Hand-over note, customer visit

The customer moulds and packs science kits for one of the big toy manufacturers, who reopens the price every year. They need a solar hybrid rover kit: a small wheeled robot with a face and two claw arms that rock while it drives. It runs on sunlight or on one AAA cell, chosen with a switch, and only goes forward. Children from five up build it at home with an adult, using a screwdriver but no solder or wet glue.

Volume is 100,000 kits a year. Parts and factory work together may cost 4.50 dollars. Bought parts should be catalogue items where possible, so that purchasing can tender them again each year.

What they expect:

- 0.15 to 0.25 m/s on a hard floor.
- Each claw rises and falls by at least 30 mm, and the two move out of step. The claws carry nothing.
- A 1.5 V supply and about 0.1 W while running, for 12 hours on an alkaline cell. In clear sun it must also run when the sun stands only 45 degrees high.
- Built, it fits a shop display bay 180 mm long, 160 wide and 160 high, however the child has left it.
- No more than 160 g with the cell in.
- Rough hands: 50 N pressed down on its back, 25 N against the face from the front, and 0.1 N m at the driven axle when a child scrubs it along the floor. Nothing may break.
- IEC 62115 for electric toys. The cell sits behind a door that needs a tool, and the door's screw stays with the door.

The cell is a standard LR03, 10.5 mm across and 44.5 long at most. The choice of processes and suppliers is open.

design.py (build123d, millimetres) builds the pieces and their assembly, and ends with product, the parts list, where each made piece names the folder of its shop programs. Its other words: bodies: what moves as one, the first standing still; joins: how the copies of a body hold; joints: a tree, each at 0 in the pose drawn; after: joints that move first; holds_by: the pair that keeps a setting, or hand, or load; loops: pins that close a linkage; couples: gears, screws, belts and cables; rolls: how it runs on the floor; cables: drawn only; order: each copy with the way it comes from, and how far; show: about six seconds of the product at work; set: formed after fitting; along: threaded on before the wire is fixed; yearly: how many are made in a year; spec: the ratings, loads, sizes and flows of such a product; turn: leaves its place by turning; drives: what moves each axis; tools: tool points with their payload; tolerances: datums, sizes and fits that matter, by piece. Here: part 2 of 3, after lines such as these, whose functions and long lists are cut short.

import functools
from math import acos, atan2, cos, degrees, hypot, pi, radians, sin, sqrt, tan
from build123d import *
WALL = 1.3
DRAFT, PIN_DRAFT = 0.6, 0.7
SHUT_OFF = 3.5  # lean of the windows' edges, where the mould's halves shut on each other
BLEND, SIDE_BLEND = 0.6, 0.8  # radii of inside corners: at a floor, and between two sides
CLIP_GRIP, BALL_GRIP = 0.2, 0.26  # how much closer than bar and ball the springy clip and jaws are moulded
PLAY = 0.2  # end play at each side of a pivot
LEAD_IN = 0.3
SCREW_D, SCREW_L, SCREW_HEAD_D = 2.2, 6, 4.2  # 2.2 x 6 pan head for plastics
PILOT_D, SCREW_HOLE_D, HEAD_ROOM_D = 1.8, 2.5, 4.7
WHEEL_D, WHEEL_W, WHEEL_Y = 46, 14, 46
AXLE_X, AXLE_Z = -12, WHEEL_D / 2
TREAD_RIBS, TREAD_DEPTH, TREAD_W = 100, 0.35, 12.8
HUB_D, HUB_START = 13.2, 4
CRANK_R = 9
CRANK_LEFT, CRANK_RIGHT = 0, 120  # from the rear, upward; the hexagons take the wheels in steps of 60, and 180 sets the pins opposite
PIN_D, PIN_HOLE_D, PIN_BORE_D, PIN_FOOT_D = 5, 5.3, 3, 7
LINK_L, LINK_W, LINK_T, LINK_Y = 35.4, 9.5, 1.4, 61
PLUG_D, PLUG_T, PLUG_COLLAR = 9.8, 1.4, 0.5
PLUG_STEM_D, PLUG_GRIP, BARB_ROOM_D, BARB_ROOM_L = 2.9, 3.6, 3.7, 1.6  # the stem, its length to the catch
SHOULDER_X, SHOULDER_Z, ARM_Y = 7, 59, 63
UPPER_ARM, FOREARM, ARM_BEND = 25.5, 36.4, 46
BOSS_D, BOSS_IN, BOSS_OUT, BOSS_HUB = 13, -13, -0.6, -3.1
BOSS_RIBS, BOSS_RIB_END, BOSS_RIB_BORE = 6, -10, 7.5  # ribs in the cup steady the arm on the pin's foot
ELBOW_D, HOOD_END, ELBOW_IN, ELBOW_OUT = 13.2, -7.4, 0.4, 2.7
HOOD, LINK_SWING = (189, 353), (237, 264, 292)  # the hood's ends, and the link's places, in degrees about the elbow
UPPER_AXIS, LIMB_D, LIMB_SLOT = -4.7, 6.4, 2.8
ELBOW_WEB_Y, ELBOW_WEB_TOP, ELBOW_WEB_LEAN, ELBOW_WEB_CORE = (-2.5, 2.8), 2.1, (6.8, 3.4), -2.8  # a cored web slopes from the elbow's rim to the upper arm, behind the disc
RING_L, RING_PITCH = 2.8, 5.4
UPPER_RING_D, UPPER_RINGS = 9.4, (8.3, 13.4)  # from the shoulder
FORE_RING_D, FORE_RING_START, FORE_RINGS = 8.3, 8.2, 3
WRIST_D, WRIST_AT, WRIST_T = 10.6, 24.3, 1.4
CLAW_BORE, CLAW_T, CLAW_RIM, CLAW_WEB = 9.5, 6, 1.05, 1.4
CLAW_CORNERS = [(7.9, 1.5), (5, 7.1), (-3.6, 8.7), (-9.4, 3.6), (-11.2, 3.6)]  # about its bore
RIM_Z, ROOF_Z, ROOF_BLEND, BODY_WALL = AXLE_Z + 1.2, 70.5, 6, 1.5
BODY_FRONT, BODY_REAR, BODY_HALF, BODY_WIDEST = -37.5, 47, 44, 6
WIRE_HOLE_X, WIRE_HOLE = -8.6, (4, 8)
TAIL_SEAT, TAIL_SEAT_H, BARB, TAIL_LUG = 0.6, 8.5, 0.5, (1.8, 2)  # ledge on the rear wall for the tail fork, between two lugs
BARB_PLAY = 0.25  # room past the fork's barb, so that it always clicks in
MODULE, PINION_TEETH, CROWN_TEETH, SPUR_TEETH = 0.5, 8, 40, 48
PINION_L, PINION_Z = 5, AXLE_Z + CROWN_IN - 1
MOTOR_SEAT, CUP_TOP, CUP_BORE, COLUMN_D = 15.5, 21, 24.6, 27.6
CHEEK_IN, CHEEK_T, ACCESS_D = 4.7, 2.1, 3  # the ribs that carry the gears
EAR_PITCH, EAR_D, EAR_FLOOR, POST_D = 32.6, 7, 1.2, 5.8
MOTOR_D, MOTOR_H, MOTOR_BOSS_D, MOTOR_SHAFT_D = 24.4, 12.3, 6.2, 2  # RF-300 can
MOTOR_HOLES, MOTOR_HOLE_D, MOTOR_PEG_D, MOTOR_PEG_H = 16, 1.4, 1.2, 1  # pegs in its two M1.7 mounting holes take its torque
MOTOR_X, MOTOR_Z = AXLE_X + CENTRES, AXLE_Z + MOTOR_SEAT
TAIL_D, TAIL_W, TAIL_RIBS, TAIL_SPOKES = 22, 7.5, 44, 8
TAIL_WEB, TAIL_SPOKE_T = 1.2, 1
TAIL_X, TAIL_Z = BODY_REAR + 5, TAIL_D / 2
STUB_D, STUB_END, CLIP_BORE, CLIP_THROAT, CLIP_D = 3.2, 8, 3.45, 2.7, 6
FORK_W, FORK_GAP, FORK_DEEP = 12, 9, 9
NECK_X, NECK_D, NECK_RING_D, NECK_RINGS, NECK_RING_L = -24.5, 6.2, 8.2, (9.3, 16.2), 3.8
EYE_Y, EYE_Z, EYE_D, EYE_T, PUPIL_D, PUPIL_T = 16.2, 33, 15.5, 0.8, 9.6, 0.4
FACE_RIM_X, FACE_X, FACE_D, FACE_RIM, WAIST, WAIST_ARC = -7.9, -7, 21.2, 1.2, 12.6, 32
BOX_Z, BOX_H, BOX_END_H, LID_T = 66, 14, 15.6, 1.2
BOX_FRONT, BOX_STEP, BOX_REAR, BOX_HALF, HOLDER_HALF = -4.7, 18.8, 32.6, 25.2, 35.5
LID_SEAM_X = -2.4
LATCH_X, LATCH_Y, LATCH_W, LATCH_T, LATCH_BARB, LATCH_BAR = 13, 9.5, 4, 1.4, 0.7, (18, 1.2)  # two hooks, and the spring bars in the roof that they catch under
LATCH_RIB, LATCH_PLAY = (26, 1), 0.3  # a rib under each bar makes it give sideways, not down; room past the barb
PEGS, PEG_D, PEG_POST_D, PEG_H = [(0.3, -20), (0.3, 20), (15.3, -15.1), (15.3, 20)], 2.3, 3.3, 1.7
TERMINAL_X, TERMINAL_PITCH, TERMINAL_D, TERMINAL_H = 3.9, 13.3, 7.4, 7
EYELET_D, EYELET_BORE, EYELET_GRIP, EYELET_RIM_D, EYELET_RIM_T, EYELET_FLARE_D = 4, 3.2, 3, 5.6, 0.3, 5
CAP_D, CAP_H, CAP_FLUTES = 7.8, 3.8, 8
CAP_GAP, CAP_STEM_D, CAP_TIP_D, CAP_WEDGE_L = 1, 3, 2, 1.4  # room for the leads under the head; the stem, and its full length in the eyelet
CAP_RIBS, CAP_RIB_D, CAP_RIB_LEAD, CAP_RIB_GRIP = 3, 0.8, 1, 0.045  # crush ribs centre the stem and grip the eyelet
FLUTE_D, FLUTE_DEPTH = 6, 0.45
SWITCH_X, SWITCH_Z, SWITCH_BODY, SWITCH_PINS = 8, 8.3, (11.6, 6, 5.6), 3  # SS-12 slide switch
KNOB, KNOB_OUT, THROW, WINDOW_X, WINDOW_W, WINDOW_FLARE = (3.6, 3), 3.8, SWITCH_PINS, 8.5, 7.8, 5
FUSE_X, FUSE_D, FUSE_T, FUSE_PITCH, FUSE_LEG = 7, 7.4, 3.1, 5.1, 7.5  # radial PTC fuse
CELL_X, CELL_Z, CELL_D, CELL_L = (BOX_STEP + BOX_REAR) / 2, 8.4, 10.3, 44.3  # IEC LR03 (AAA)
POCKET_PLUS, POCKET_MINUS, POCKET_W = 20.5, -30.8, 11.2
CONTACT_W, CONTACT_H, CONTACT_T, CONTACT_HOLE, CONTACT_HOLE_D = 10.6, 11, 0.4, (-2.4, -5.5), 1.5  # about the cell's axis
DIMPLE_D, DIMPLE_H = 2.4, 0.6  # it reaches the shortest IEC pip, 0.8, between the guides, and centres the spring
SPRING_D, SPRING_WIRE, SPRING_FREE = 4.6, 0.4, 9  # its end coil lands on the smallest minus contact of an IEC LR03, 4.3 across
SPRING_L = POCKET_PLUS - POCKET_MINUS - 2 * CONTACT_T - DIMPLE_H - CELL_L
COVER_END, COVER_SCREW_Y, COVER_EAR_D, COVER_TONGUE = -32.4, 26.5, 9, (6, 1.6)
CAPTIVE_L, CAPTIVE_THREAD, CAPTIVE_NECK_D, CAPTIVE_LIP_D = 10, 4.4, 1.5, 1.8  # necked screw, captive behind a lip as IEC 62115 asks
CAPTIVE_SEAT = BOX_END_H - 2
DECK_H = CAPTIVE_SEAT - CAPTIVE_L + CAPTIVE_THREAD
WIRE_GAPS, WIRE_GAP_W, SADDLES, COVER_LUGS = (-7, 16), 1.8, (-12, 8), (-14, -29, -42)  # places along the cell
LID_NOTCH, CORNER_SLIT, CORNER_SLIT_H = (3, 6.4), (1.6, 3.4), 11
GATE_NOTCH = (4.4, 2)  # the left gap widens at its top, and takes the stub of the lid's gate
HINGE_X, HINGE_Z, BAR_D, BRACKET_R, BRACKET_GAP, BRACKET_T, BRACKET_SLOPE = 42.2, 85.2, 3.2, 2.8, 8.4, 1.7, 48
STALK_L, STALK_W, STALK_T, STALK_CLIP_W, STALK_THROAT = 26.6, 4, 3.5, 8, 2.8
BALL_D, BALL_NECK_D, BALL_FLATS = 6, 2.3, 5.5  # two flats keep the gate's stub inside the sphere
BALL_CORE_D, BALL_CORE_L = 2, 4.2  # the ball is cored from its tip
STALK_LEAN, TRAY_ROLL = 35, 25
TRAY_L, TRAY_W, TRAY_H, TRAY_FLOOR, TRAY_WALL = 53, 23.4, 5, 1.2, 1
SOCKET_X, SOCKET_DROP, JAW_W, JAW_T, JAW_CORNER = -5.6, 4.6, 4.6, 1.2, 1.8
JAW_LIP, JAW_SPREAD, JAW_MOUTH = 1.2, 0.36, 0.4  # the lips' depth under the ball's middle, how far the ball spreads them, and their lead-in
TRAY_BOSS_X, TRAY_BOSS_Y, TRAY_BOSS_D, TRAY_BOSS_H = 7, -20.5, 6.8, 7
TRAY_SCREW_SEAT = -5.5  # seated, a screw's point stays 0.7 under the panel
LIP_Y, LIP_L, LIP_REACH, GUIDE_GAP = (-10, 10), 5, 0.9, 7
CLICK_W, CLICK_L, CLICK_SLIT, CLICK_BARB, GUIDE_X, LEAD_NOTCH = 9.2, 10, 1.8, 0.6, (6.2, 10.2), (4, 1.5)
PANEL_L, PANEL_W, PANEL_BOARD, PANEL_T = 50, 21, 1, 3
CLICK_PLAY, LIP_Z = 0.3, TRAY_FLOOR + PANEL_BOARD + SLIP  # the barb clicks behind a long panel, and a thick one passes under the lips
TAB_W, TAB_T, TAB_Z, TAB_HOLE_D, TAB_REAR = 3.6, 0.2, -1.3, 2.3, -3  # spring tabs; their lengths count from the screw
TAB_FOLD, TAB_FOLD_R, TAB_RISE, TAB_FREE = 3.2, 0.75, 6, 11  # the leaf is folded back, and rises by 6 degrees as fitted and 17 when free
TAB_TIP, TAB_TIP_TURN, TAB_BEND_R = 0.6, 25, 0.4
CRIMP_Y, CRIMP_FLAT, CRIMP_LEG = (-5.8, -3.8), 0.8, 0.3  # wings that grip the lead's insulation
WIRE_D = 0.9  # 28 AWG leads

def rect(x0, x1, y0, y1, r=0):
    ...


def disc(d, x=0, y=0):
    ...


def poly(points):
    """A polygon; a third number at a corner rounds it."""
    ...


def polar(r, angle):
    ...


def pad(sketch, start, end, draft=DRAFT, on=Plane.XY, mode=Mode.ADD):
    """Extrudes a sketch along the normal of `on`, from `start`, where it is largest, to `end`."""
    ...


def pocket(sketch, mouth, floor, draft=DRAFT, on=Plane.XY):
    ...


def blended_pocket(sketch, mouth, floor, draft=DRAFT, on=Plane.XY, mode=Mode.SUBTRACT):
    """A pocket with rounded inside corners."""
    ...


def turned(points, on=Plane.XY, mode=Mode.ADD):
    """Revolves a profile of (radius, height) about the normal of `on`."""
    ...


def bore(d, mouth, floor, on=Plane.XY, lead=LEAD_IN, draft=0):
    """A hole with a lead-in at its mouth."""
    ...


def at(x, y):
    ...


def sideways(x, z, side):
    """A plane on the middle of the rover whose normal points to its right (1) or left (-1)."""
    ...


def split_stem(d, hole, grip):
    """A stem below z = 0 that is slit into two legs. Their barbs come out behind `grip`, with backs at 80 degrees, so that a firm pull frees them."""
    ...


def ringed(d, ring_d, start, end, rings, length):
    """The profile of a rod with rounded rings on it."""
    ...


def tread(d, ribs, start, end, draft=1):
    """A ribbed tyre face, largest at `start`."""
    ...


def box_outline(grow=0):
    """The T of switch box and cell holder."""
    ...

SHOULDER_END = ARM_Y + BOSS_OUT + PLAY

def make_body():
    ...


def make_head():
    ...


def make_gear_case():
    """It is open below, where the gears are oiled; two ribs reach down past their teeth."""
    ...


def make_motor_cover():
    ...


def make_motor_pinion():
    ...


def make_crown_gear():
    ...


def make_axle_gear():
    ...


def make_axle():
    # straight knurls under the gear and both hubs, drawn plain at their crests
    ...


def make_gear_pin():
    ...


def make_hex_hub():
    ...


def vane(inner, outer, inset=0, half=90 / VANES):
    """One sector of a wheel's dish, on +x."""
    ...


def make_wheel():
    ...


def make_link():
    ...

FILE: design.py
@functools.cache
def make_plug():
    top = PLUG_COLLAR + PLUG_T
    with BuildPart() as p:
        turned([(0, 0), (PIN_FOOT_D / 2, 0), (PIN_FOOT_D / 2, PLUG_COLLAR), (PLUG_D / 2, PLUG_COLLAR), (PLUG_D / 2 - 0.05, top, 0.5), (0, top)])
        split_stem(PLUG_STEM_D, PIN_BORE_D, PLUG_GRIP)
    return p.part


def claw_outline(inset=0):
    """The open claw about its bore, with its mouth on +x; with an inset, the groove in its faces."""
    with BuildSketch() as s:
        add(poly(CLAW_CORNERS + [(x, -y) for x, y in CLAW_CORNERS[::-1]]))
        if inset:
            offset(amount=-inset, kind=Kind.INTERSECTION)
        Circle(CLAW_BORE / 2 + inset, mode=Mode.SUBTRACT)
        add(rect(0, 10, -CLAW_CORNERS[0][1] - inset, CLAW_CORNERS[0][1] + inset), mode=Mode.SUBTRACT)
        if not inset:
            fillet([v for v in s.vertices() if v.X > -5 and abs(v.Y) > 1], 0.7)
    return s.sketch


def link_sweep():
    """What the link sweeps at the elbow, with room."""
    with BuildSketch() as s:
        for angle in LINK_SWING:
            add(Pos(UPPER_ARM, 0) * Rot(0, 0, angle) * rect(0, 12, -LINK_W / 2 - PLAY, LINK_W / 2 + PLAY))
        add(Pos(UPPER_ARM, 0) * (poly([(0, 0), polar(12, HOOD[0]), (0, -20), polar(12, HOOD[1])]) & disc(ELBOW_D + 0.4)))
    return s.sketch


@functools.cache
def make_right_arm():
    fore = Plane((UPPER_ARM, 0, 0), x_dir=(*polar(1, ARM_BEND), 0), z_dir=(0, 0, 1))
    claw = Plane(fore.from_local_coords((FOREARM, 0, 0)), x_dir=fore.x_dir, z_dir=(0, 0, 1))
    along_fore, along_upper = Plane(fore.origin, z_dir=fore.x_dir), Plane((0, 0, UPPER_AXIS), z_dir=(1, 0, 0))
    boss, elbow, slot_top = BOSS_D / 2, ELBOW_D / 2, 0.3
    with BuildPart() as p:
        # ringed upper arm and forearm, flattened and cored on the inner side
        turned(ringed(LIMB_D, UPPER_RING_D, boss - 1.1, UPPER_ARM - elbow + 1.1, UPPER_RINGS, RING_L + 0.4), along_upper)
        turned(ringed(LIMB_D, FORE_RING_D, elbow - 1.1, WRIST_AT + 0.5, [FORE_RING_START + k * RING_PITCH for k in range(FORE_RINGS)], RING_L), along_fore)
        web = loft([Plane.XY.offset(z) * disc(ELBOW_D - 0.2, UPPER_ARM - x, -y) for x, y, z in ((0, 0, ELBOW_WEB_TOP), (*ELBOW_WEB_LEAN, UPPER_AXIS))], mode=Mode.PRIVATE)
        add(web & pad(rect(UPPER_RINGS[-1] + RING_L, UPPER_ARM, *ELBOW_WEB_Y), UPPER_AXIS, ELBOW_OUT, mode=Mode.PRIVATE))
        pocket(rect(0, WRIST_AT, -6, 6), -6, 0.2 - CLAW_T / 2, 0, fore)
        pocket(rect(FORE_RING_START + 0.6, WRIST_AT - 0.1, -LIMB_SLOT / 2, LIMB_SLOT / 2), -CLAW_T / 2, slot_top, 1, fore)
        for start, floor in ((boss + 0.3, UPPER_AXIS + slot_top), (UPPER_RINGS[-1] + 1, ELBOW_WEB_CORE)):
            pocket(rect(start, UPPER_ARM - elbow - 2, -LIMB_SLOT / 2, LIMB_SLOT / 2), UPPER_AXIS - UPPER_RING_D / 2, floor, 1)
        turned([(0, WRIST_AT), (WRIST_D / 2, WRIST_AT + 0.1, 0.4), (WRIST_D / 2, WRIST_AT + WRIST_T - 0.1, 0.4), (0, WRIST_AT + WRIST_T)], along_fore)
        # claw, grooved on both faces
        for way in (-1, 1):
            pad(claw_outline(), 0, way * CLAW_T / 2, 0, claw)
            pocket(claw_outline(CLAW_RIM), way * CLAW_T / 2, way * CLAW_WEB / 2, 0, claw)
        # elbow: a disc with a hood over the link's end
        pocket(link_sweep(), HOOD_END - 3, ELBOW_IN, 0)
        pocket(disc(LINK_W + 0.8, UPPER_ARM), HOOD_END - 1, ELBOW_IN, 0)
        turned([(0, ELBOW_IN), (elbow, ELBOW_IN), (elbow - 0.05, ELBOW_OUT, 0.9), (0, ELBOW_OUT)], at(UPPER_ARM, 0))
        pad(disc(ELBOW_D, UPPER_ARM) - disc(LINK_W + 0.55, UPPER_ARM) - link_sweep(), ELBOW_IN, HOOD_END)
        bore(PIN_HOLE_D, ELBOW_IN, ELBOW_OUT, at(UPPER_ARM, 0))
        # shoulder: a cup with a bearing hub in it
        turned([(0, BOSS_IN), (boss - 0.1, BOSS_IN), (boss, UPPER_AXIS), (boss - 0.05, BOSS_OUT, 0.7), (0, BOSS_OUT)])
        hub = PIN_HOLE_D / 2 + 1.1
        turned([(0, BOSS_IN), (boss - 1.1, BOSS_IN), (boss - 1.3, BOSS_OUT - WALL), (hub + 0.05, BOSS_OUT - WALL), (hub, BOSS_HUB), (0, BOSS_HUB)], mode=Mode.SUBTRACT)
        for k in range(BOSS_RIBS // 2):
            pad(Rot(0, 0, 30 + k * 360 / BOSS_RIBS) * rect(0.8 - boss, boss - 0.8, -0.55, 0.55), BOSS_OUT - WALL, BOSS_RIB_END)
        pocket(disc(BOSS_RIB_BORE), BOSS_RIB_END, BOSS_HUB)
        bore(PIN_HOLE_D, BOSS_HUB, BOSS_OUT)
    return p.part


@functools.cache
def make_left_arm():
    with BuildPart() as p:
        add(mirror(make_right_arm(), about=Plane.XZ, mode=Mode.PRIVATE))
    return p.part


# ---- tail
def clip_mouth(inside, throat):
    """The room in a C-clip that opens toward -y, with its lead-in."""
    neck = -sqrt(inside**2 - throat**2) / 2
    return disc(inside) + poly([(-throat / 2, 0), (-throat / 2, neck - 0.2), (-throat / 2 - 1, neck - 2.4), (throat / 2 + 1, neck - 2.4), (throat / 2, neck - 0.2), (throat / 2, 0)])


@functools.cache
def make_tail_fork():
    wall_out, wall_in, floor = BODY_REAR + TAIL_SEAT - TAIL_X, BODY_REAR - BODY_WALL - 0.12 - TAIL_X, RIM_Z - TAIL_Z
    ledge = floor + TAIL_SEAT_H + BARB_PLAY + FORK_W / 2 * tan(radians(DRAFT))
    low, top, rear = floor - WALL, ledge + 1.8, wall_out + FORK_DEEP
    lean = (top - floor) * tan(radians(DRAFT))
    with BuildPart() as p:
        side_view = poly([(wall_in - WALL - LEAD_IN, top), (wall_in - WALL, low), (wall_out, low - 0.8), (0.9 - CLIP_D / 2, 1.9), (CLIP_D / 2 - 0.9, 1.9), (rear, low), (rear, top - 2.5), (rear - 2.5, top)])
        window = poly([(wall_out + WALL, floor), (rear - WALL, floor), (rear - WALL, top - 3), (rear - 3, top - WALL), (wall_out + WALL, top - WALL)])
        for side in (-1, 1):
            pad(side_view, 0, side * FORK_W / 2, on=Plane.XZ)
            pocket(window, side * FORK_W / 2, 0, on=Plane.XZ)
            pad(disc(CLIP_D), side * (FORK_GAP / 2 - 0.5), side * STUB_END, on=Plane.XZ)
            pocket(clip_mouth(CLIP_BORE + 0.1, CLIP_THROAT + 0.1), side * STUB_END, side * (FORK_GAP / 2 - 0.6), PIN_DRAFT, Plane.XZ)
        pocket(rect(-10, 10, -FORK_GAP / 2 - 0.1, FORK_GAP / 2 + 0.1), -CLIP_D / 2, low)
        # slot that slides up over the body's rear wall until its barb clicks over the ledge
        barb = wall_out - lean - BARB
        slot = [(wall_in, floor - 0.06), (wall_out + 0.06, floor - 0.06), (wall_out, ledge), (barb, ledge), (barb, ledge + 0.5), (wall_out + 0.3, top + 0.5), (wall_in - lean - 0.4, top + 0.5), (wall_in - lean, top - 0.5)]
        for side in (-1, 1):
            pocket(poly(slot), side * FORK_W / 2, 0, on=Plane.XZ)
            pocket(poly([(side * FORK_W / 2, top - 2 * LEAD_IN), (side * FORK_W / 2, top), (side * (FORK_W / 2 - LEAD_IN), top)]), -20, 20, 0, Plane.YZ)  # lead-in between the lugs
    return p.part


@functools.cache
def make_tail_wheel():
    rim, hub_end, spoke_top = TAIL_D / 2 - TREAD_DEPTH - 1.1, FORK_GAP / 2 - PLAY, TAIL_W / 2 - 0.4
    with BuildPart() as p:
        tread(TAIL_D, TAIL_RIBS, 0, TAIL_W / 2)
        pocket(disc(2 * rim + 0.4), TAIL_W / 2, spoke_top, 50)
        between = blended_pocket(vane(1, rim, TAIL_SPOKE_T / 2, 180 / TAIL_SPOKES), TAIL_W / 2, TAIL_WEB / 2, 1, mode=Mode.PRIVATE)
        with PolarLocations(0, TAIL_SPOKES, 180 / TAIL_SPOKES):
            add(between, mode=Mode.SUBTRACT)
        turned([(0, 0), (2.1, 0), (2, hub_end), (STUB_D / 2, hub_end), (STUB_D / 2 - 0.05, STUB_END - LEAD_IN), (STUB_D / 2 - LEAD_IN, STUB_END), (0, STUB_END)])
        mirror(about=Plane.XY)
        pocket(disc(1.4), -STUB_END, 1.5, PIN_DRAFT)  # the other stub takes the sprue
    return p.part


# ---- power unit
SWITCH_FACE = WALL - BOX_HALF + 0.1
LID_LOW, LATCH_Z = BOX_H - LID_T, -BODY_WALL - LATCH_RIB[1] - LATCH_PLAY
CAP_GRIP = CAP_GAP + EYELET_GRIP + 2 * EYELET_RIM_T


def switch_room(inset=0):
    return rect(BOX_FRONT + WALL + inset, BOX_STEP - inset, WALL - BOX_HALF + inset, BOX_HALF - WALL - inset, 1.2)


def knob_window(low, grow=0, high=LID_LOW):
    """The notch for the knob, seen from the side, from `low` up to the lid."""
    sill = SWITCH_Z - KNOB[1] / 2 - 0.15
    half = [(WINDOW_W / 2 + grow + (z - sill) * tan(radians(WINDOW_FLARE)), z) for z in (max(low, sill), high)]
    return poly([(WINDOW_X + x, z) for x, z in half] + [(WINDOW_X - x, z) for x, z in half[::-1]])


def bracket_outline():
    """A cheek of the stalk's hinge, seen from the side."""
    with BuildSketch() as s:
        with Locations((HINGE_X, HINGE_Z - BOX_Z)):
            Circle(BRACKET_R)
            Rectangle(30, 2 * BRACKET_R, rotation=BRACKET_SLOPE, align=(Align.MAX, Align.CENTER))
        add(rect(BOX_REAR - 0.6, 60, ROOF_Z - BOX_Z + 0.4, 40), mode=Mode.INTERSECT)
    return s.sketch


def screw_end():
    """The room in the holder's right end, above and below the deck for the cover's screw."""
    left, right, near, far = BOX_STEP + WALL + 0.1, BOX_REAR - WALL - 0.1, POCKET_PLUS + WALL, HOLDER_HALF - WALL - 0.1
    return poly([(left, near), (right, near), (right, far, 2.7), (left, far, 2.7)])


def slit_frame():
    """The front wall leans inward round the corner's slit."""
    return pad(rect(BOX_FRONT - 3, BOX_FRONT + WALL + 1.2, -BOX_HALF - 3, CORNER_SLIT[1] - BOX_HALF + 1.7), 0, LID_LOW, SHUT_OFF, mode=Mode.PRIVATE)


def box_underside():
    """What is cored out of the power box from below."""
    under_deck = DECK_H - WALL
    with BuildPart() as p:
        blended_pocket(screw_end(), 0, under_deck, mode=Mode.ADD)
        pad(disc(5.2, CELL_X, COVER_SCREW_Y), under_deck, under_deck - CAPTIVE_THREAD - 0.8, mode=Mode.SUBTRACT)
        fillet(p.faces().sort_by(Axis.Z)[-1].inner_wires()[0].edges(), BLEND)
        blended_pocket(rect(CELL_X - COVER_TONGUE[0] / 2 - 0.5, CELL_X + COVER_TONGUE[0] / 2 + 0.5, WALL - HOLDER_HALF - 0.1, POCKET_MINUS - 1.1), 0, BOX_END_H - 1.2, mode=Mode.ADD)
        # slit at the front left corner
        add(slit_frame() & pad(rect(BOX_FRONT - 1, 0, CORNER_SLIT[0] - BOX_HALF, CORNER_SLIT[1] - BOX_HALF), 0, CORNER_SLIT_H, mode=Mode.PRIVATE))
    return p.part

def latch_window(side):
    return rect(LATCH_X - LATCH_W / 2 - 0.2, LATCH_X + LATCH_W / 2 + 0.2, side * LATCH_Y, side * (LATCH_Y + 1.2))


@functools.cache
def make_power_box():
    left, right = CELL_X - POCKET_W / 2, CELL_X + POCKET_W / 2
    half, switch_low = SWITCH_BODY[0] / 2 + 0.05, SWITCH_Z - SWITCH_BODY[2] / 2
    switch_back = SWITCH_FACE + SWITCH_BODY[1] + 0.05
    with BuildPart() as p:
        pad(box_outline(), BOX_H, 0)
        pad(box_outline() & rect(BOX_STEP, 40, -40, COVER_END - 0.1), BOX_H, BOX_END_H, 0)
        pad(box_outline() & rect(BOX_STEP, 40, POCKET_PLUS + WALL, 40) - rect(0, BOX_STEP, -40, 40), BOX_H, BOX_END_H, 0)
        # switch compartment, its rebate for the lid and the notch for the knob
        add(blended_pocket(switch_room(), BOX_H, WALL, mode=Mode.PRIVATE) - slit_frame(), mode=Mode.SUBTRACT)
        pocket(rect(LID_SEAM_X, BOX_STEP, -BOX_HALF - 1, BOX_HALF + 1), BOX_H, LID_LOW, 0)
        pocket(knob_window(0, 0.1), BOX_HALF + 1, -SWITCH_FACE - 0.5, 0, Plane.XZ)
        for x, y in PEGS:
            pad(disc(PEG_POST_D, x, y), WALL, LID_LOW)
            r, top = PEG_D / 2 - 0.05, BOX_H + PEG_H
            turned([(0, LID_LOW), (r, LID_LOW), (r, top - 0.2), (r - 0.2, top), (0, top)], at(x, y))
        for way in (-1, 1):  # cradle for the switch
            end = SWITCH_X + way * (half - 0.08)
            pad(poly([(end, SWITCH_FACE - 0.5), (end + way * WALL, SWITCH_FACE - 0.5), (end + way * WALL, switch_back + WALL), (end - way * 1.4, switch_back + WALL), (end - way * 1.4, switch_back - 0.08), (end, switch_back - 0.08)]), WALL, SWITCH_Z + 1)
            pad(rect(SWITCH_X + way * 1.4, SWITCH_X + way * 2.6, SWITCH_FACE - 0.5, switch_back - 0.5), WALL, switch_low)
        # cell pocket with saddles, guides for the contacts and gaps for their leads
        cell_room = pad(rect(left, right, POCKET_MINUS - 0.06, POCKET_PLUS + 0.06), BOX_H, WALL, mode=Mode.PRIVATE)
        add(cell_room.solid().fillet(BLEND, cell_room.edges().group_by(Axis.Z)[0].filter_by(Axis.Y)), mode=Mode.SUBTRACT)  # its ends stay square, and seat the contacts
        for y in SADDLES:
            saddle = pad(rect(CELL_X - 1.6, right + 0.3, y - 0.6, y + 0.6), WALL, CELL_Z - 3, mode=Mode.PRIVATE)
            add(saddle - pad(disc(CELL_D, CELL_X, CELL_Z), -40, 40, 0, Plane.XZ, Mode.PRIVATE))
        for end, way in ((POCKET_PLUS, -1), (POCKET_MINUS, 1)):
            for x0, x1 in ((left - 0.3, left + 1.4), (right - 1.4, right + 0.3)):
                pad(rect(x0, x1, end + way * (CONTACT_T - 0.02), end + way * (CONTACT_T + 1.1)), WALL, LID_LOW)
        for y in WIRE_GAPS:
            pocket(rect(BOX_STEP - 0.5, left + 0.5, y - WIRE_GAP_W / 2, y + WIRE_GAP_W / 2), BOX_H, WALL + BLEND)
        pocket(rect(BOX_STEP - 0.5, left + 0.5, WIRE_GAPS[0] - GATE_NOTCH[0] / 2, WIRE_GAPS[0] + GATE_NOTCH[0] / 2), BOX_H, BOX_H - GATE_NOTCH[1])
        # seats for the cover's ear and tongue
        blended_pocket(screw_end(), BOX_END_H, DECK_H)
        bore(PILOT_D, DECK_H, DECK_H - CAPTIVE_THREAD - 0.8, at(CELL_X, COVER_SCREW_Y), draft=PIN_DRAFT)
        pocket(rect(CELL_X - COVER_TONGUE[0] / 2 - 0.2, CELL_X + COVER_TONGUE[0] / 2 + 0.2, COVER_END - 0.1, POCKET_MINUS + 0.2), BOX_END_H, LID_LOW - 0.2, 0)
        add(box_underside(), mode=Mode.SUBTRACT)
        # hooks that hold it in the roof, each under a window
        hook = [(LATCH_Y - LATCH_T, 0), (LATCH_Y, 0), (LATCH_Y, LATCH_Z), (LATCH_Y + LATCH_BARB, LATCH_Z), (LATCH_Y + LATCH_BARB, LATCH_Z - 0.2), (LATCH_Y - 0.2, LATCH_Z - 1.4), (LATCH_Y - LATCH_T + 0.1, LATCH_Z - 1.4)]
        for side in (-1, 1):
            pad(poly([(side * y, z) for y, z in hook]), LATCH_X - LATCH_W / 2, LATCH_X + LATCH_W / 2, 0, Plane.YZ)
            pocket(latch_window(side), WALL, 0, 0)
        # hinge for the stalk: two cheeks and a bar
        cheeks = pad(bracket_outline(), -10, 10, 0, Plane.XZ, Mode.PRIVATE)
        for side in (-1, 1):
            add(cheeks & pad(rect(BOX_STEP, 60, side * (BRACKET_GAP / 2 - 0.05), side * (BRACKET_GAP / 2 + BRACKET_T)), HINGE_Z - BOX_Z + BRACKET_R + 1, 0, mode=Mode.PRIVATE))
        pad(disc(BAR_D, HINGE_X, HINGE_Z - BOX_Z), -BRACKET_GAP / 2 - 0.5, BRACKET_GAP / 2 + 0.5, 0, Plane.XZ)
    return p.part


@functools.cache
def make_switch_lid():
    top = LID_T + TERMINAL_H
    rim = top - EYELET_RIM_T
    with BuildPart() as p:
        pad(rect(LID_SEAM_X + 0.1, BOX_STEP - 0.1, -BOX_HALF, BOX_HALF) + switch_room(0.1), 0, LID_T, 0)
        pocket(rect(BOX_FRONT - 1, BOX_FRONT + WALL + LID_NOTCH[0], -LID_NOTCH[1] / 2, LID_NOTCH[1] / 2, 0.6), LID_T, 0, 0)  # the three leads come out here
        for k in (-1, 0, 1):
            turned([(0, LID_T), (TERMINAL_D / 2, LID_T), (TERMINAL_D / 2 - 0.1, top, 0.3), (0, top)], at(TERMINAL_X, k * TERMINAL_PITCH))
            pocket(disc(EYELET_RIM_D + 0.1, TERMINAL_X, k * TERMINAL_PITCH), top, rim, 0)
            bore(EYELET_D + 0.05, rim, rim - EYELET_GRIP, at(TERMINAL_X, k * TERMINAL_PITCH), 0.2)
            pocket(disc(EYELET_FLARE_D + 0.3, TERMINAL_X, k * TERMINAL_PITCH), 0, rim - EYELET_GRIP, 1)
        for x, y in PEGS:
            bore(PEG_D, 0, LID_T, at(x, y), 0.15)
        # tab that closes the knob's window, and a rib that holds the switch down
        pad(Pos(0, -LID_LOW) * knob_window(SWITCH_Z + KNOB[1] / 2 + 0.15), BOX_HALF, BOX_HALF - WALL + 0.1, 0, Plane.XZ)
        pad(rect(SWITCH_X - 4, SWITCH_X + 4, SWITCH_FACE + 2.4, SWITCH_FACE + 3.6), 0, SWITCH_Z + SWITCH_BODY[2] / 2 - LID_LOW)
    return p.part


@functools.cache
def make_terminal_cap():
    """Its solid stem leaves 0.1 all round, and wedges the leads' tinned ends, 0.38 thick, against the eyelet wherever they lie."""
    r, rib, wedge = CAP_STEM_D / 2, CAP_RIB_D / 2, -CAP_GAP - CAP_WEDGE_L
    with BuildPart() as p:
        turned([(0, 0), (CAP_D / 2, 0), (CAP_D / 2 - 0.1, CAP_H, 0.5), (0, CAP_H)])
        for k in range(CAP_FLUTES):
            pocket(disc(FLUTE_D, *polar((CAP_D + FLUTE_D) / 2 - FLUTE_DEPTH, (k + 0.5) * 360 / CAP_FLUTES)), CAP_H, 0, 1)
        turned([(0, 0), (r, 0), (r, wedge), (CAP_TIP_D / 2, -CAP_GRIP), (0, -CAP_GRIP)])
        for k in range(CAP_RIBS):
            turned([(0, 0), (rib, 0), (rib, wedge), (0, wedge - CAP_RIB_LEAD)], at(*polar(EYELET_BORE / 2 + CAP_RIB_GRIP - rib, k * 360 / CAP_RIBS)))
    return p.part


@functools.cache
def make_cell_cover():
    """About the screw's axis, on the holder's rim."""
    half, thick, end = (BOX_REAR - BOX_STEP) / 2, BOX_END_H - BOX_H, COVER_END - COVER_SCREW_Y
    shoulder, ear, deck = POCKET_PLUS + WALL - COVER_SCREW_Y - 0.3, COVER_EAR_D / 2, DECK_H - BOX_H
    with BuildPart() as p:
        pad(poly([(-half, end), (half, end), (half, shoulder - 1), (ear, shoulder), (ear, ear, ear - 0.1), (-ear, ear, ear - 0.1), (-ear, shoulder), (-half, shoulder - 1)]), 0, thick, 0)
        fillet(p.edges().group_by(Axis.Z)[-1], 0.3)
        # the screw is driven through the lip once; undone, its thread lies in the sleeve below
        seat = CAPTIVE_SEAT - BOX_H
        pad(disc(COVER_EAR_D - 2), 0, seat - EAR_FLOOR)
        pad(disc(SCREW_HOLE_D + 2 * WALL), seat - EAR_FLOOR, deck)
        pocket(disc(HEAD_ROOM_D), thick, seat)
        pocket(disc(SCREW_HOLE_D + 0.1), deck, seat - EAR_FLOOR)
        bore(CAPTIVE_LIP_D, seat, seat - EAR_FLOOR, lead=0.2)
        tongue = [(end + 1.3, 0), (end + 1.3, -1), (end - COVER_TONGUE[1], -1), (end - COVER_TONGUE[1], -0.1), (end - COVER_TONGUE[1] + 0.5, 0.3), (end, 0.3), (end, 0)]
        pad(poly(tongue), -COVER_TONGUE[0] / 2, COVER_TONGUE[0] / 2, 0, Plane.YZ)
        for y in COVER_LUGS:  # lugs that centre it between the walls
            for side in (-1, 1):
                pad(rect(side * (POCKET_W / 2 - 1.2), side * (POCKET_W / 2 - 0.15), y - 1.2, y + 1.2), 0, -1.5)
    return p.part


CONTACT_CORNERS = [(x * CONTACT_W / 2, y, 0.6) for x, y in ((-1, WALL - CELL_Z), (1, WALL - CELL_Z), (1, WALL - CELL_Z + CONTACT_H), (-1, WALL - CELL_Z + CONTACT_H))]


@functools.cache
def make_cell_contact():
    with BuildPart() as p:
        extrude(poly(CONTACT_CORNERS), amount=CONTACT_T)
        for z, mode in ((CONTACT_T, Mode.ADD), (0, Mode.SUBTRACT)):
            turned([(0, z), (DIMPLE_D / 2 + DIMPLE_H, z), (DIMPLE_D / 2, z + DIMPLE_H), (0, z + DIMPLE_H)], mode=mode)
        for side in (-1, 1):
            pocket(disc(CONTACT_HOLE_D, side * CONTACT_HOLE[0], CONTACT_HOLE[1]), 0, CONTACT_T, 0)
    return p.part


@functools.cache
def make_cell_spring():
    # four active coils with closed ends, 3 N as fitted, drawn as their envelope
    with BuildPart() as p:
        with BuildSketch():
            Circle(SPRING_D / 2)
            Circle(SPRING_D / 2 - SPRING_WIRE, mode=Mode.SUBTRACT)
        extrude(amount=SPRING_L)
    return p.part


# ---- stalk and tray
@functools.cache
def make_stalk():
    """The hinge's axis is z, and the ball lies on +y."""
    shank_end = STALK_L - BALL_D / 2 - 2
    with BuildPart() as p:
        for way in (-1, 1):
            pad(disc(2 * BRACKET_R) - clip_mouth(BAR_D - CLIP_GRIP, STALK_THROAT), 0, way * STALK_CLIP_W / 2)
            pad(poly([(-STALK_T / 2, BRACKET_R - 0.8), (STALK_T / 2, BRACKET_R - 0.8), (STALK_T / 2, shank_end), (-STALK_T / 2, shank_end)]), 0, way * STALK_W / 2)
            for y0, y1 in ((BRACKET_R + 0.6, shank_end / 2 + 0.8), (shank_end / 2 + 2, shank_end - 1.1)):
                pocket(rect(1.05 - STALK_T / 2, STALK_T / 2 - 1.05, y0, y1, 0.3), way * STALK_W / 2, way * 0.6)
        turned([(0, shank_end - 0.2), (STALK_T / 2 - 0.1, shank_end - 0.2), (BALL_NECK_D / 2, shank_end + 1.8), (BALL_NECK_D / 2, STALK_L), (0, STALK_L)], Plane((0, 0, 0), z_dir=(0, 1, 0)))
        with Locations((0, STALK_L, 0)):
            Sphere(BALL_D / 2)
        for way in (-1, 1):
            pocket(disc(BALL_D, STALK_L), way * BALL_D, way * BALL_FLATS / 2, 0, Plane.YZ)
        pocket(disc(BALL_CORE_D), STALK_L + BALL_D / 2, STALK_L + BALL_D / 2 - BALL_CORE_L, 1, sideways(0, 0, 1))
    return p.part


PANEL_END = TRAY_WALL - TRAY_L / 2
TAB_FRONT = TRAY_BOSS_Y + TAB_FOLD + TAB_FOLD_R + TAB_T + 0.1


def lip_windows():
    return [rect(side * (TRAY_W / 2 - TRAY_WALL - 2), side * (TRAY_W / 2 - TRAY_WALL), y - LIP_L / 2 - 0.3, y + LIP_L / 2 + 0.3) for side in (-1, 1) for y in LIP_Y]


def jaw_windows():
    return [rect(SOCKET_X - JAW_W / 2 - 0.1, SOCKET_X + JAW_W / 2 + 0.1, side * 1.2, side * 4) & disc(BALL_D + 0.2, SOCKET_X, -side * BALL_GRIP / 2) for side in (-1, 1)]


def tab_slot(side):
    x, half = side * TRAY_BOSS_X, TAB_W / 2 + 0.1
    return rect(x - half, x + half, PANEL_END - 0.04, TAB_FRONT)


@functools.cache
def make_tray():
    w, l, inside = TRAY_W / 2, TRAY_L / 2, TRAY_W / 2 - TRAY_WALL
    ball = BALL_D / 2
    with BuildPart() as p:
        pad(rect(-w, w, -l, l, 0.3), 0, TRAY_H)
        pocket(rect(-inside - 0.04, inside + 0.04, PANEL_END - 0.04, l + 1), TRAY_H, TRAY_FLOOR)
        # lips over the panel's edges, each above a window
        for window in lip_windows():
            pocket(window, 0, TRAY_FLOOR, 0)
        for side in (-1, 1):
            for y in LIP_Y:
                pad(rect(side * (inside - LIP_REACH), side * (inside + 0.3), y - LIP_L / 2, y + LIP_L / 2), LIP_Z, LIP_Z + 1)
        # tongue at the open end, whose barb clicks behind the panel
        for side in (-1, 1):
            pocket(rect(side * CLICK_W / 2, side * (CLICK_W / 2 + CLICK_SLIT), l - CLICK_L, l + 2, 0.8), 0, TRAY_FLOOR, 0)
        barb = PANEL_END + PANEL_L + CLICK_PLAY
        pad(poly([(barb, TRAY_FLOOR), (l - 0.1, TRAY_FLOOR), (barb + 0.4, TRAY_FLOOR + CLICK_BARB), (barb, TRAY_FLOOR + CLICK_BARB)]), -CLICK_W / 2, CLICK_W / 2, 0, Plane.YZ)
        # each lead's tab slides into a slot under the panel, and a screw through its hole keeps it there
        for side in (-1, 1):
            x = side * TRAY_BOSS_X
            pad(disc(TRAY_BOSS_D, x, TRAY_BOSS_Y), 0, -TRAY_BOSS_H)
            pad(rect(x - TAB_W / 2 - 1.1, x + TAB_W / 2 + 1.1, TRAY_BOSS_Y, TAB_FRONT + 1, 0.8), 0, TAB_Z - 1)
            pocket(disc(HEAD_ROOM_D, x, TRAY_BOSS_Y), -TRAY_BOSS_H, TRAY_SCREW_SEAT)
            bore(PILOT_D, TRAY_SCREW_SEAT, TAB_Z, at(x, TRAY_BOSS_Y), draft=PIN_DRAFT)
            pocket(tab_slot(side), TRAY_FLOOR, TAB_Z, 0)
            pocket(rect(x - LEAD_NOTCH[0] / 2, x + LEAD_NOTCH[0] / 2, -l - 1, PANEL_END + 1.2), 0, LEAD_NOTCH[1], 0)
            # guides that flank the folded stalk
            pad(rect(*GUIDE_X, side * GUIDE_GAP / 2, side * (GUIDE_GAP / 2 + 1.2)), 0, -TRAY_BOSS_H)
        # socket: two jaws of the ball's own curve, set a little close, whose lips reach under it; each presses with about 4 N
        lip, low, outer = -SOCKET_DROP - JAW_LIP, -SOCKET_DROP - JAW_LIP - JAW_MOUTH, ball - BALL_GRIP / 2 + JAW_T
        jaws = turned([(0, 0), (outer, 0), (outer - 0.1, low, 0.5), (0, low)], at(SOCKET_X, 0), Mode.PRIVATE)
        outline = [(SOCKET_X - JAW_W / 2, 0), (SOCKET_X + JAW_W / 2, 0), (SOCKET_X + JAW_W / 2 - 0.1, low - 0.1, JAW_CORNER), (SOCKET_X - JAW_W / 2 + 0.1, low - 0.1, JAW_CORNER)]
        add(jaws & pad(poly(outline), -10, 10, 0, Plane.XZ, Mode.PRIVATE))
        for side in (-1, 1):
            seat = at(SOCKET_X, -side * BALL_GRIP / 2)
            rooms = [turned([(0, 0), (ball + 0.1, 0), (ball - 0.01, -SOCKET_DROP), (0, -SOCKET_DROP)], seat, Mode.PRIVATE),
                     seat.offset(-SOCKET_DROP) * Sphere(ball, mode=Mode.PRIVATE),
                     turned([(0, -SOCKET_DROP), (ball, -SOCKET_DROP), (ball, lip), (ball + LEAD_IN, low), (0, low)], at(SOCKET_X, -side * JAW_SPREAD), Mode.PRIVATE)]
            for room in rooms:
                add(room & pad(rect(-20, 20, 0, side * 10), 0, low, 0, mode=Mode.PRIVATE), mode=Mode.SUBTRACT)
        pad(rect(SOCKET_X - 1.7, SOCKET_X + 1.7, -1.2, 1.2), 0, BALL_D / 2 - SOCKET_DROP, 0)
        for window in jaw_windows():
            pocket(window, 0, TRAY_FLOOR, 0)
    return p.part


def tab_leaf():
    """The length of the leaf from its fold to the crest that bears on the panel's pad."""
    rise = radians(TAB_RISE)
    fold_top = TAB_T + TAB_FOLD_R + TAB_FOLD_R * cos(rise)
    return (TRAY_FLOOR - TAB_Z - fold_top - TAB_T - TAB_BEND_R * (1 - cos(rise))) / sin(rise)


def bent_strip(start, legs):
    """The section of a strip that lies on y = 0 and runs from `start` toward +x: (length, then angle and inner radius of a bend) for each leg."""
    place, under, over = Pos(start, 0), [], []
    for length, angle, radius in legs:
        for edges, y in ((under, 0), (over, TAB_T)):
            edges.append(place * Edge.make_line((0, y), (length, y)))
        place *= Pos(length, 0)
        if angle:
            centre = radius + TAB_T if angle > 0 else -radius
            turns = [Pos(0, centre) * Rot(0, 0, angle * part) * Pos(0, -centre) for part in (0, 0.5, 1)]
            for edges, y in ((under, 0), (over, TAB_T)):
                edges.append(Edge.make_three_point_arc(*[(place * turn * Pos(0, y)).position for turn in turns]))
            place *= turns[-1]
    return Face(Wire([*under, *over, Edge.make_line((start, 0), (start, TAB_T)), place * Edge.make_line((0, 0), (0, TAB_T))]))


@functools.cache
def make_lead_tab():
    """About the screw's axis. Its leaf presses on the panel's pad with about 1 N."""
    with BuildPart() as p:
        leaf = bent_strip(TAB_REAR, [(TAB_FOLD - TAB_REAR, 180 - TAB_RISE, TAB_FOLD_R), (tab_leaf(), TAB_TIP_TURN, TAB_BEND_R), (TAB_TIP, 0, 0)])
        pad(leaf, -TAB_W / 2, TAB_W / 2, 0, Plane.YZ)
        pad(rect(-CRIMP_FLAT / 2, CRIMP_FLAT / 2, CRIMP_Y[0], TAB_REAR), 0, TAB_T, 0)
        # the wings are curled round the lead as the tab is cut off
        wing = pad(bent_strip(0, [(CRIMP_FLAT / 2, 180, TAB_BEND_R), (CRIMP_LEG, 0, 0)]), -CRIMP_Y[0], -CRIMP_Y[1], 0, Plane.XZ)
        mirror(wing, about=Plane.YZ)
        pocket(disc(TAB_HOLE_D), 0, TAB_T, 0)
    return p.part


# ---- bought parts
def make_motor():
    with BuildPart() as p:
        turned([(0, -1.3), (MOTOR_BOSS_D / 2, -1.3), (MOTOR_BOSS_D / 2, 0), (MOTOR_D / 2, 0, 0.6), (MOTOR_D / 2, MOTOR_H, 0.3), (2.1, MOTOR_H), (2.1, MOTOR_H + 0.6, 0.3), (0, MOTOR_H + 0.6)])
        pocket(disc(MOTOR_SHAFT_D + 0.04), -1.3, MOTOR_H - 1, 0)
        for side in (-1, 1):
            pocket(disc(MOTOR_HOLE_D, 0, side * MOTOR_HOLES / 2), 0, 1.5, 0)
    return p.part


def make_motor_shaft():
    with BuildPart() as p:
        pad(disc(MOTOR_SHAFT_D), PINION_Z - MOTOR_Z, MOTOR_H - 1.05, 0)
    return p.part


def make_fuse():
    """It lies flat, with its legs toward +x."""
    with BuildPart() as p:
        turned([(0, 0), (FUSE_D / 2, 0, 1), (FUSE_D / 2, FUSE_T, 1), (0, FUSE_T)])
        for side in (-1, 1):
            pad(disc(0.5, side * FUSE_PITCH / 2, FUSE_T / 2), 0, FUSE_LEG, 0, Plane.YZ)
    return p.part


def screw_head():
    turned([(0, 0), (SCREW_HEAD_D / 2, 0), (SCREW_HEAD_D / 2, 1.83, 0.95), (0, 1.83)])
    for angle in (0, 90):
        pocket(Rot(0, 0, angle) * rect(-1.1, 1.1, -0.25, 0.25), 1.83, 0.9, 0)


def make_screw():
    with BuildPart() as p:
        screw_head()
        turned([(0, -SCREW_L), (0.2, -SCREW_L), (SCREW_D / 2, 1.76 - SCREW_L), (SCREW_D / 2, 0), (0, 0)])
    return p.part


def make_captive_screw():
    r, neck, thread = SCREW_D / 2, CAPTIVE_NECK_D / 2, CAPTIVE_THREAD - CAPTIVE_L
    with BuildPart() as p:
        screw_head()
        turned([(0, -CAPTIVE_L), (neck, -CAPTIVE_L), (r, 0.6 - CAPTIVE_L), (r, thread), (neck, thread), (neck, 0), (0, 0)])
    return p.part


def make_cell():
    with BuildPart() as p:
        r, top = CELL_D / 2, CELL_L - 1.2
        turned([(0, 0), (r - 0.4, 0), (r, 0.5), (r, top - 0.5), (r - 0.4, top), (1.85, top), (1.85, CELL_L), (0, CELL_L)])
    return p.part


def make_switch():
    """About the middle of its face; the knob points to -y."""
    l, deep, h = SWITCH_BODY
    with BuildPart() as p:
        pad(rect(-l / 2, l / 2, 0, deep), -h / 2, h / 2, 0)
        pocket(rect(-(KNOB[0] + THROW) / 2, (KNOB[0] + THROW) / 2, 0, 2.5), -KNOB[1] / 2 - 0.05, KNOB[1] / 2 + 0.05, 0)
        for k in (-1, 0, 1):
            pad(rect(k * SWITCH_PINS - 0.4, k * SWITCH_PINS + 0.4, deep, deep + 3), -0.2, 0.2, 0)
    return p.part


def make_switch_knob():
    with BuildPart() as p:
        pad(rect(-KNOB[0] / 2, KNOB[0] / 2, -WALL - KNOB_OUT, 2.45), -KNOB[1] / 2, KNOB[1] / 2, 0)
        chamfer(p.edges().group_by(Axis.Y)[0], 0.2)
    return p.part


def make_eyelet():
    with BuildPart() as p:
        end = -EYELET_GRIP - EYELET_RIM_T  # rolled over under the post's shoulder
        turned([(EYELET_BORE / 2, end), (EYELET_FLARE_D / 2, end), (EYELET_FLARE_D / 2, -EYELET_GRIP), (EYELET_D / 2, -EYELET_GRIP), (EYELET_D / 2, 0), (EYELET_RIM_D / 2, 0), (EYELET_RIM_D / 2, EYELET_RIM_T), (EYELET_BORE / 2, EYELET_RIM_T, 0.25)])
    return p.part


def make_solar_panel():
    # its two contact pads lie flush in the underside, over the lead tabs
    with BuildPart() as p:
        pad(rect(-PANEL_W / 2, PANEL_W / 2, -PANEL_L / 2, PANEL_L / 2, 0.5), 0, PANEL_BOARD, 0)
        pad(rect(0.8 - PANEL_W / 2, PANEL_W / 2 - 0.8, 0.3 - PANEL_L / 2, PANEL_L / 2 - 0.3, 2.5), PANEL_BOARD, PANEL_T, 40)
        fillet(p.edges().group_by(Axis.Z)[-1], 0.7)
    return p.part


def make_eye():
    with BuildPart() as p:
        turned([(0, 0), (EYE_D / 2, 0), (EYE_D / 2, EYE_T, 0.4), (0, EYE_T)])
    return p.part


def make_pupil():
    with BuildPart() as p:
        turned([(0, 0), (PUPIL_D / 2, 0), (PUPIL_D / 2, PUPIL_T, 0.2), (0, PUPIL_T)])
    return p.part


# ---- the pose
def elbow_at(crank):
    """The crank pin and the elbow, as (x, z), for a crank angle."""
    x, z = polar(CRANK_R, crank)
    pin = (AXLE_X + x, AXLE_Z + z)
    span = hypot(pin[0] - SHOULDER_X, pin[1] - SHOULDER_Z)
    angle = atan2(pin[1] - SHOULDER_Z, pin[0] - SHOULDER_X) - acos((span**2 + UPPER_ARM**2 - LINK_L**2) / (2 * span * UPPER_ARM))
    return pin, (SHOULDER_X + UPPER_ARM * cos(angle), SHOULDER_Z + UPPER_ARM * sin(angle))


def outward(side, y, place, toward=None):
    """A place on the right (1) or left (-1) whose z points outward and whose x points at `toward`."""
    way = (toward[0] - place[0], 0, toward[1] - place[1]) if toward else (1, 0, 0)
    return Plane((place[0], side * y, place[1]), x_dir=way, z_dir=(0, side, 0)).location


AXLE, SHOULDER = (AXLE_X, AXLE_Z), (SHOULDER_X, SHOULDER_Z)
(LEFT_PIN, LEFT_ELBOW), (RIGHT_PIN, RIGHT_ELBOW) = elbow_at(CRANK_LEFT), elbow_at(CRANK_RIGHT)
CRANK_END, ELBOW_END = LINK_Y + LINK_T + PLAY, ARM_Y + ELBOW_OUT + PLAY
BALL = Vector(HINGE_X + STALK_L * sin(radians(STALK_LEAN)), 0, HINGE_Z + STALK_L * cos(radians(STALK_LEAN)))
TRAY = Pos(BALL) * Rot(TRAY_ROLL, 0, 0) * Pos(-SOCKET_X, 0, SOCKET_DROP)
POST_TOP = BOX_Z + BOX_H + TERMINAL_H
FACING = Rot(0, -90, 0)

if __name__ == "__main__":
    screw, eye, pupil, eyelet = make_screw(), make_eye(), make_pupil(), make_eyelet()
    assembly = Compound(children=[
        Location() * make_body(),  # Body-1
        Pos(NECK_X, 0, ROOF_Z) * make_head(),  # Head-1
        *[Pos(NECK_X + FACE_X, side * EYE_Y, ROOF_Z + EYE_Z) * FACING * eye for side in (-1, 1)],  # Eye
        *[Pos(NECK_X + FACE_X - EYE_T, side * EYE_Y, ROOF_Z + EYE_Z) * FACING * pupil for side in (-1, 1)],  # Pupil
        Pos(AXLE_X, 0, AXLE_Z) * make_gear_case(),  # Gear case-1
        Pos(MOTOR_X, 0, MOTOR_Z) * make_motor(),  # Motor-1
        Pos(MOTOR_X, 0, MOTOR_Z) * make_motor_shaft(),  # Motor shaft-1
        Pos(MOTOR_X, 0, PINION_Z) * Rot(0, 0, 180 / PINION_TEETH) * make_motor_pinion(),  # Motor pinion-1
        Pos(MOTOR_X, 0, AXLE_Z + CUP_TOP) * make_motor_cover(),  # Motor cover-1
        *[Pos(MOTOR_X, side * EAR_PITCH / 2, AXLE_Z + CUP_TOP + EAR_FLOOR) * screw for side in (-1, 1)],  # Screw
        outward(1, 0, (MOTOR_X, AXLE_Z)) * make_crown_gear(),  # Crown gear-1
        outward(1, CHEEK_IN + CHEEK_T + 0.03, (MOTOR_X, AXLE_Z)) * make_gear_pin(),  # Gear pin-1
        outward(1, 0, AXLE) * Rot(0, 0, 180 / SPUR_TEETH) * make_axle_gear(),  # Axle gear-1
        outward(1, 0, AXLE) * make_axle(),  # Axle-1
        *[outward(side, WHEEL_Y + HUB_START, AXLE) * make_hex_hub() for side in (-1, 1)],  # Hex hub
        outward(-1, WHEEL_Y, AXLE, LEFT_PIN) * make_wheel(),  # Wheel-1
        outward(1, WHEEL_Y, AXLE, RIGHT_PIN) * make_wheel(),  # Wheel-2
        outward(-1, LINK_Y, LEFT_PIN, LEFT_ELBOW) * make_link(),  # Link-1
        outward(1, LINK_Y, RIGHT_PIN, RIGHT_ELBOW) * make_link(),  # Link-2
        outward(-1, ARM_Y, SHOULDER, LEFT_ELBOW) * make_left_arm(),  # Left arm-1
        outward(1, ARM_Y, SHOULDER, RIGHT_ELBOW) * make_right_arm(),  # Right arm-1
        *[outward(side, CRANK_END, place) * make_plug() for side, place in ((-1, LEFT_PIN), (1, RIGHT_PIN))],  # Plug
        *[outward(side, ELBOW_END, place) * make_plug() for side, place in ((-1, LEFT_ELBOW), (1, RIGHT_ELBOW))],  # Plug
        *[outward(side, SHOULDER_END, SHOULDER) * make_plug() for side in (-1, 1)],  # Plug
        Pos(TAIL_X, 0, TAIL_Z) * make_tail_fork(),  # Tail fork-1
        outward(1, 0, (TAIL_X, TAIL_Z)) * make_tail_wheel(),  # Tail wheel-1
        Pos(0, 0, BOX_Z) * make_power_box(),  # Power box-1
        Pos(0, 0, BOX_Z + LID_LOW) * make_switch_lid(),  # Switch lid-1
        Pos(SWITCH_X, SWITCH_FACE, BOX_Z + SWITCH_Z) * make_switch(),  # Switch-1
        Pos(SWITCH_X - THROW / 2, SWITCH_FACE, BOX_Z + SWITCH_Z) * make_switch_knob(),  # Switch knob-1
        *[Pos(TERMINAL_X, k * TERMINAL_PITCH, POST_TOP - EYELET_RIM_T) * eyelet for k in (-1, 0, 1)],  # Terminal eyelet
        *[Pos(TERMINAL_X, k * TERMINAL_PITCH, POST_TOP + CAP_GAP) * make_terminal_cap() for k in (-1, 0, 1)],  # Terminal cap
        *[Pos(CELL_X, y, BOX_Z + CELL_Z) * Rot(0, 0, turn) * Rot(90, 0, 0) * make_cell_contact() for y, turn in ((POCKET_PLUS, 0), (POCKET_MINUS, 180))],  # Cell contact
        Pos(FUSE_X, WIRE_GAPS[1] - FUSE_PITCH / 2, BOX_Z + WALL) * make_fuse(),  # Fuse-1

        outward(1, POCKET_MINUS + CONTACT_T, (CELL_X, BOX_Z + CELL_Z)) * make_cell_spring(),  # Cell spring-1
        outward(1, POCKET_PLUS - CONTACT_T - DIMPLE_H - CELL_L, (CELL_X, BOX_Z + CELL_Z)) * make_cell(),  # Cell-1
        Pos(CELL_X, COVER_SCREW_Y, BOX_Z + BOX_H) * make_cell_cover(),  # Cell cover-1
        Pos(CELL_X, COVER_SCREW_Y, BOX_Z + CAPTIVE_SEAT) * make_captive_screw(),  # Captive screw-1
        Pos(HINGE_X, 0, HINGE_Z) * Rot(0, STALK_LEAN, 0) * Rot(90, 0, 0) * make_stalk(),  # Stalk-1
        TRAY * make_tray(),  # Panel tray-1
        TRAY * Pos(0, PANEL_END + PANEL_L / 2, TRAY_FLOOR) * make_solar_panel(),  # Solar panel-1
        *[TRAY * Pos(side * TRAY_BOSS_X, TRAY_BOSS_Y, TAB_Z) * make_lead_tab() for side in (-1, 1)],  # Lead tab
        *[TRAY * Pos(side * TRAY_BOSS_X, TRAY_BOSS_Y, TRAY_SCREW_SEAT) * Rot(180, 0, 0) * screw for side in (-1, 1)],  # Screw
    ])


def on_tray(x, y, z):
    return list((TRAY * Pos(x, y, z)).position)


def lead(colour, *through):
    """A wire through (place, direction) on the frame, or (body, place, direction)."""
    return {"d": WIRE_D, "finish": f"{colour} plastic", "through": [[*(step[:-2] or ["frame"]), list(step[-2]), list(step[-1])] for step in through]}


def into_post(k, angle):
    """The end of a wire on the eyelet of post k, coming from that side."""
    # its bare end goes on down the eyelet, beside the cap's stem
    x, y = polar(1, angle)
    return (TERMINAL_X + x * EYELET_RIM_D / 2, k * TERMINAL_PITCH + y * EYELET_RIM_D / 2, POST_TOP + CAP_GAP / 2), (-x, -y, 0)


def motor_lead(colour, side):
    z = MOTOR_Z + MOTOR_H - 1.2
    return lead(colour, ((MOTOR_X - MOTOR_D / 2, side * 0.7, z), (-1, 0, 0)), ((MOTOR_X - MOTOR_D / 2 - 5.5, side, z + 4.5), UP), ((WIRE_HOLE_X - 0.4, side * 1.5, BOX_Z), UP),
                ((WIRE_HOLE_X, side * 1.8, ROOF_Z + 1), UP), ((BOX_FRONT - 1.8, side * 9, BOX_Z + BOX_H + 1.5), (0.2, side * 0.6, 0.8)), into_post(side, 180))


def out_of_lid(k):
    """From under the lid's notch up to post k."""
    x, lid = BOX_FRONT + 2.5, BOX_Z + BOX_H
    bow = [((x - 0.3, 0, lid + 3.9), UP)] if k == 0 else []
    return ((x, k * 1.8, lid - 2.2), UP), ((x, k * 1.9, lid + 0.5), UP), *bow, into_post(k, 180 + k * 60)


def from_switch(k):
    return (SWITCH_X + k * SWITCH_PINS, SWITCH_FACE + SWITCH_BODY[1] + 3, BOX_Z + SWITCH_Z), (0, 1, 0)


def from_contact(y, way):
    return (CELL_X + CONTACT_HOLE[0], y, BOX_Z + CELL_Z + CONTACT_HOLE[1]), (0, way, 0)


def on_fuse(leg, way):
    return (FUSE_X + FUSE_LEG, WIRE_GAPS[1] - leg * FUSE_PITCH, BOX_Z + WALL + FUSE_T / 2), way


def through_gap(y):
    return (BOX_STEP + WALL / 2, y, BOX_Z + CELL_Z + CONTACT_HOLE[1]), (-1, 0, 0)


def panel_lead(colour, side, k):
    """It hangs in a loop that is long enough for every setting of stalk and ball."""
    z = TAB_Z + TAB_T + TAB_BEND_R
    return lead(colour, ("panel", on_tray(side * TRAY_BOSS_X, TRAY_BOSS_Y + TAB_REAR, z), TRAY_END), ("panel", on_tray(side * TRAY_BOSS_X, -TRAY_L / 2 - 2, z), TRAY_END),
                ((BOX_REAR + 20 + side * 3, -48 - side * 2, BOX_Z + 12), (-1, -0.1, -0.3)), ((BOX_REAR - 3, k * 4 - 26, BOX_Z + BOX_END_H + 2.5), (-0.6, 0.8, 0.1)), into_post(k, -40))


UP, DOWN, LEFT, RIGHT = [0, 0, 1], [0, 0, -1], [0, -1, 0], [0, 1, 0]
TRAY_UP, TRAY_ALONG = ([round(v, 6) for v in Vector(on_tray(*way)) - Vector(on_tray(0, 0, 0))] for way in (UP, RIGHT))
FOLDED = {"panel.tilt": 90 + STALK_LEAN, "panel.lean": TRAY_ROLL}
STALK_WAY = [sin(radians(STALK_LEAN)), 0, cos(radians(STALK_LEAN))]
TRAY_DOWN, TRAY_END = [-v for v in TRAY_UP], [-v for v in TRAY_ALONG]
BLUE, GREY = "#1a74cc plastic", "#a9a8a6 plastic"


def made(name, material, finish, **more):
    return {name: {"folder": name.lower().replace(" ", "_"), "material": material, "finish": finish, **more}}


MOTOR, SWITCH, EYE = "DC solar motor RF-300, 1.5 V 0.1 W 2400 rpm", "slide switch SS-12, SPDT, 50 V 0.3 A", "self-adhesive toy eye 15 mm with raised pupil"
product = {
    "name": "Solar hybrid rover robot kit",
    "yearly": 100000,
    "pieces": {
        **made("Body", "PP", "#f4f4f4 plastic"),
        **{k: v for name in ("Head", "Wheel", "Link", "Left arm", "Right arm", "Tail wheel") for k, v in made(name, "ABS", BLUE).items()},
        **{k: v for name in ("Gear case", "Motor cover", "Tail fork", "Power box", "Switch lid", "Cell cover", "Panel tray") for k, v in made(name, "ABS", GREY).items()},
        **made("Plug", "PP", BLUE),
        **made("Terminal cap", "PP", GREY),
        **made("Stalk", "acetal (POM)", GREY),
        **made("Hex hub", "acetal (POM)", "#cfcfcb plastic"),
        **made("Motor pinion", "acetal (POM)", "white plastic"),
        **made("Crown gear", "PA6", "white plastic"),
        **made("Axle gear", "acetal (POM)", "white plastic"),
        **made("Axle", "cold-heading steel C10C", "nickel"),
        **made("Gear pin", "cold-heading steel C10C", "nickel"),
        **made("Cell contact", "steel DC01", "nickel"),
        **made("Cell spring", "spring steel", "nickel"),
        **made("Lead tab", "phosphor bronze", "bronze", flexible=True),
        "Motor": {"bought": MOTOR, "material": "steel", "finish": "zinc steel", "grams": 21},
        "Motor shaft": {"bought": MOTOR, "material": "steel", "finish": "steel", "grams": 0.45},
        "Switch": {"bought": SWITCH, "material": "steel", "finish": "black plastic", "grams": 0.8},
        "Switch knob": {"bought": SWITCH, "material": "acetal (POM)", "finish": "black plastic", "grams": 0.1},
        "Solar panel": {"bought": "epoxy solar panel 50 x 21, 1.5 V 80 mA", "material": "epoxy", "finish": "#202624 plastic", "grams": 4},
        "Eye": {"bought": EYE, "material": "PS", "finish": "white plastic", "grams": 0.2},
        "Pupil": {"bought": EYE, "material": "PS", "finish": "black plastic", "grams": 0.03},  # eye and pupil come as one sticker
        "Terminal eyelet": {"bought": "brass eyelet DIN 7340 A4 x 0.4 x 4", "material": "brass", "finish": "nickel", "grams": 0.2, "set": True},
        "Fuse": {"bought": "resettable PTC fuse, radial, 0.4 A hold, 0.8 A trip", "material": "epoxy", "finish": "yellow plastic", "grams": 0.3},
        "Screw": {"bought": "TAPPING 2.2x6"},
        "Captive screw": {"bought": "captive pan-head screw for plastics 2.2 x 10, necked to 1.5", "material": "steel", "finish": "zinc steel", "grams": 0.37,
                          "threads": [{"male": True, "d": SCREW_D, "pitch": -1, "from": [0, 0, CAPTIVE_THREAD - CAPTIVE_L], "to": [0, 0, -CAPTIVE_L]}]},
        "Cell": {"bought": "CELL AAA", "grams": 11},
    },
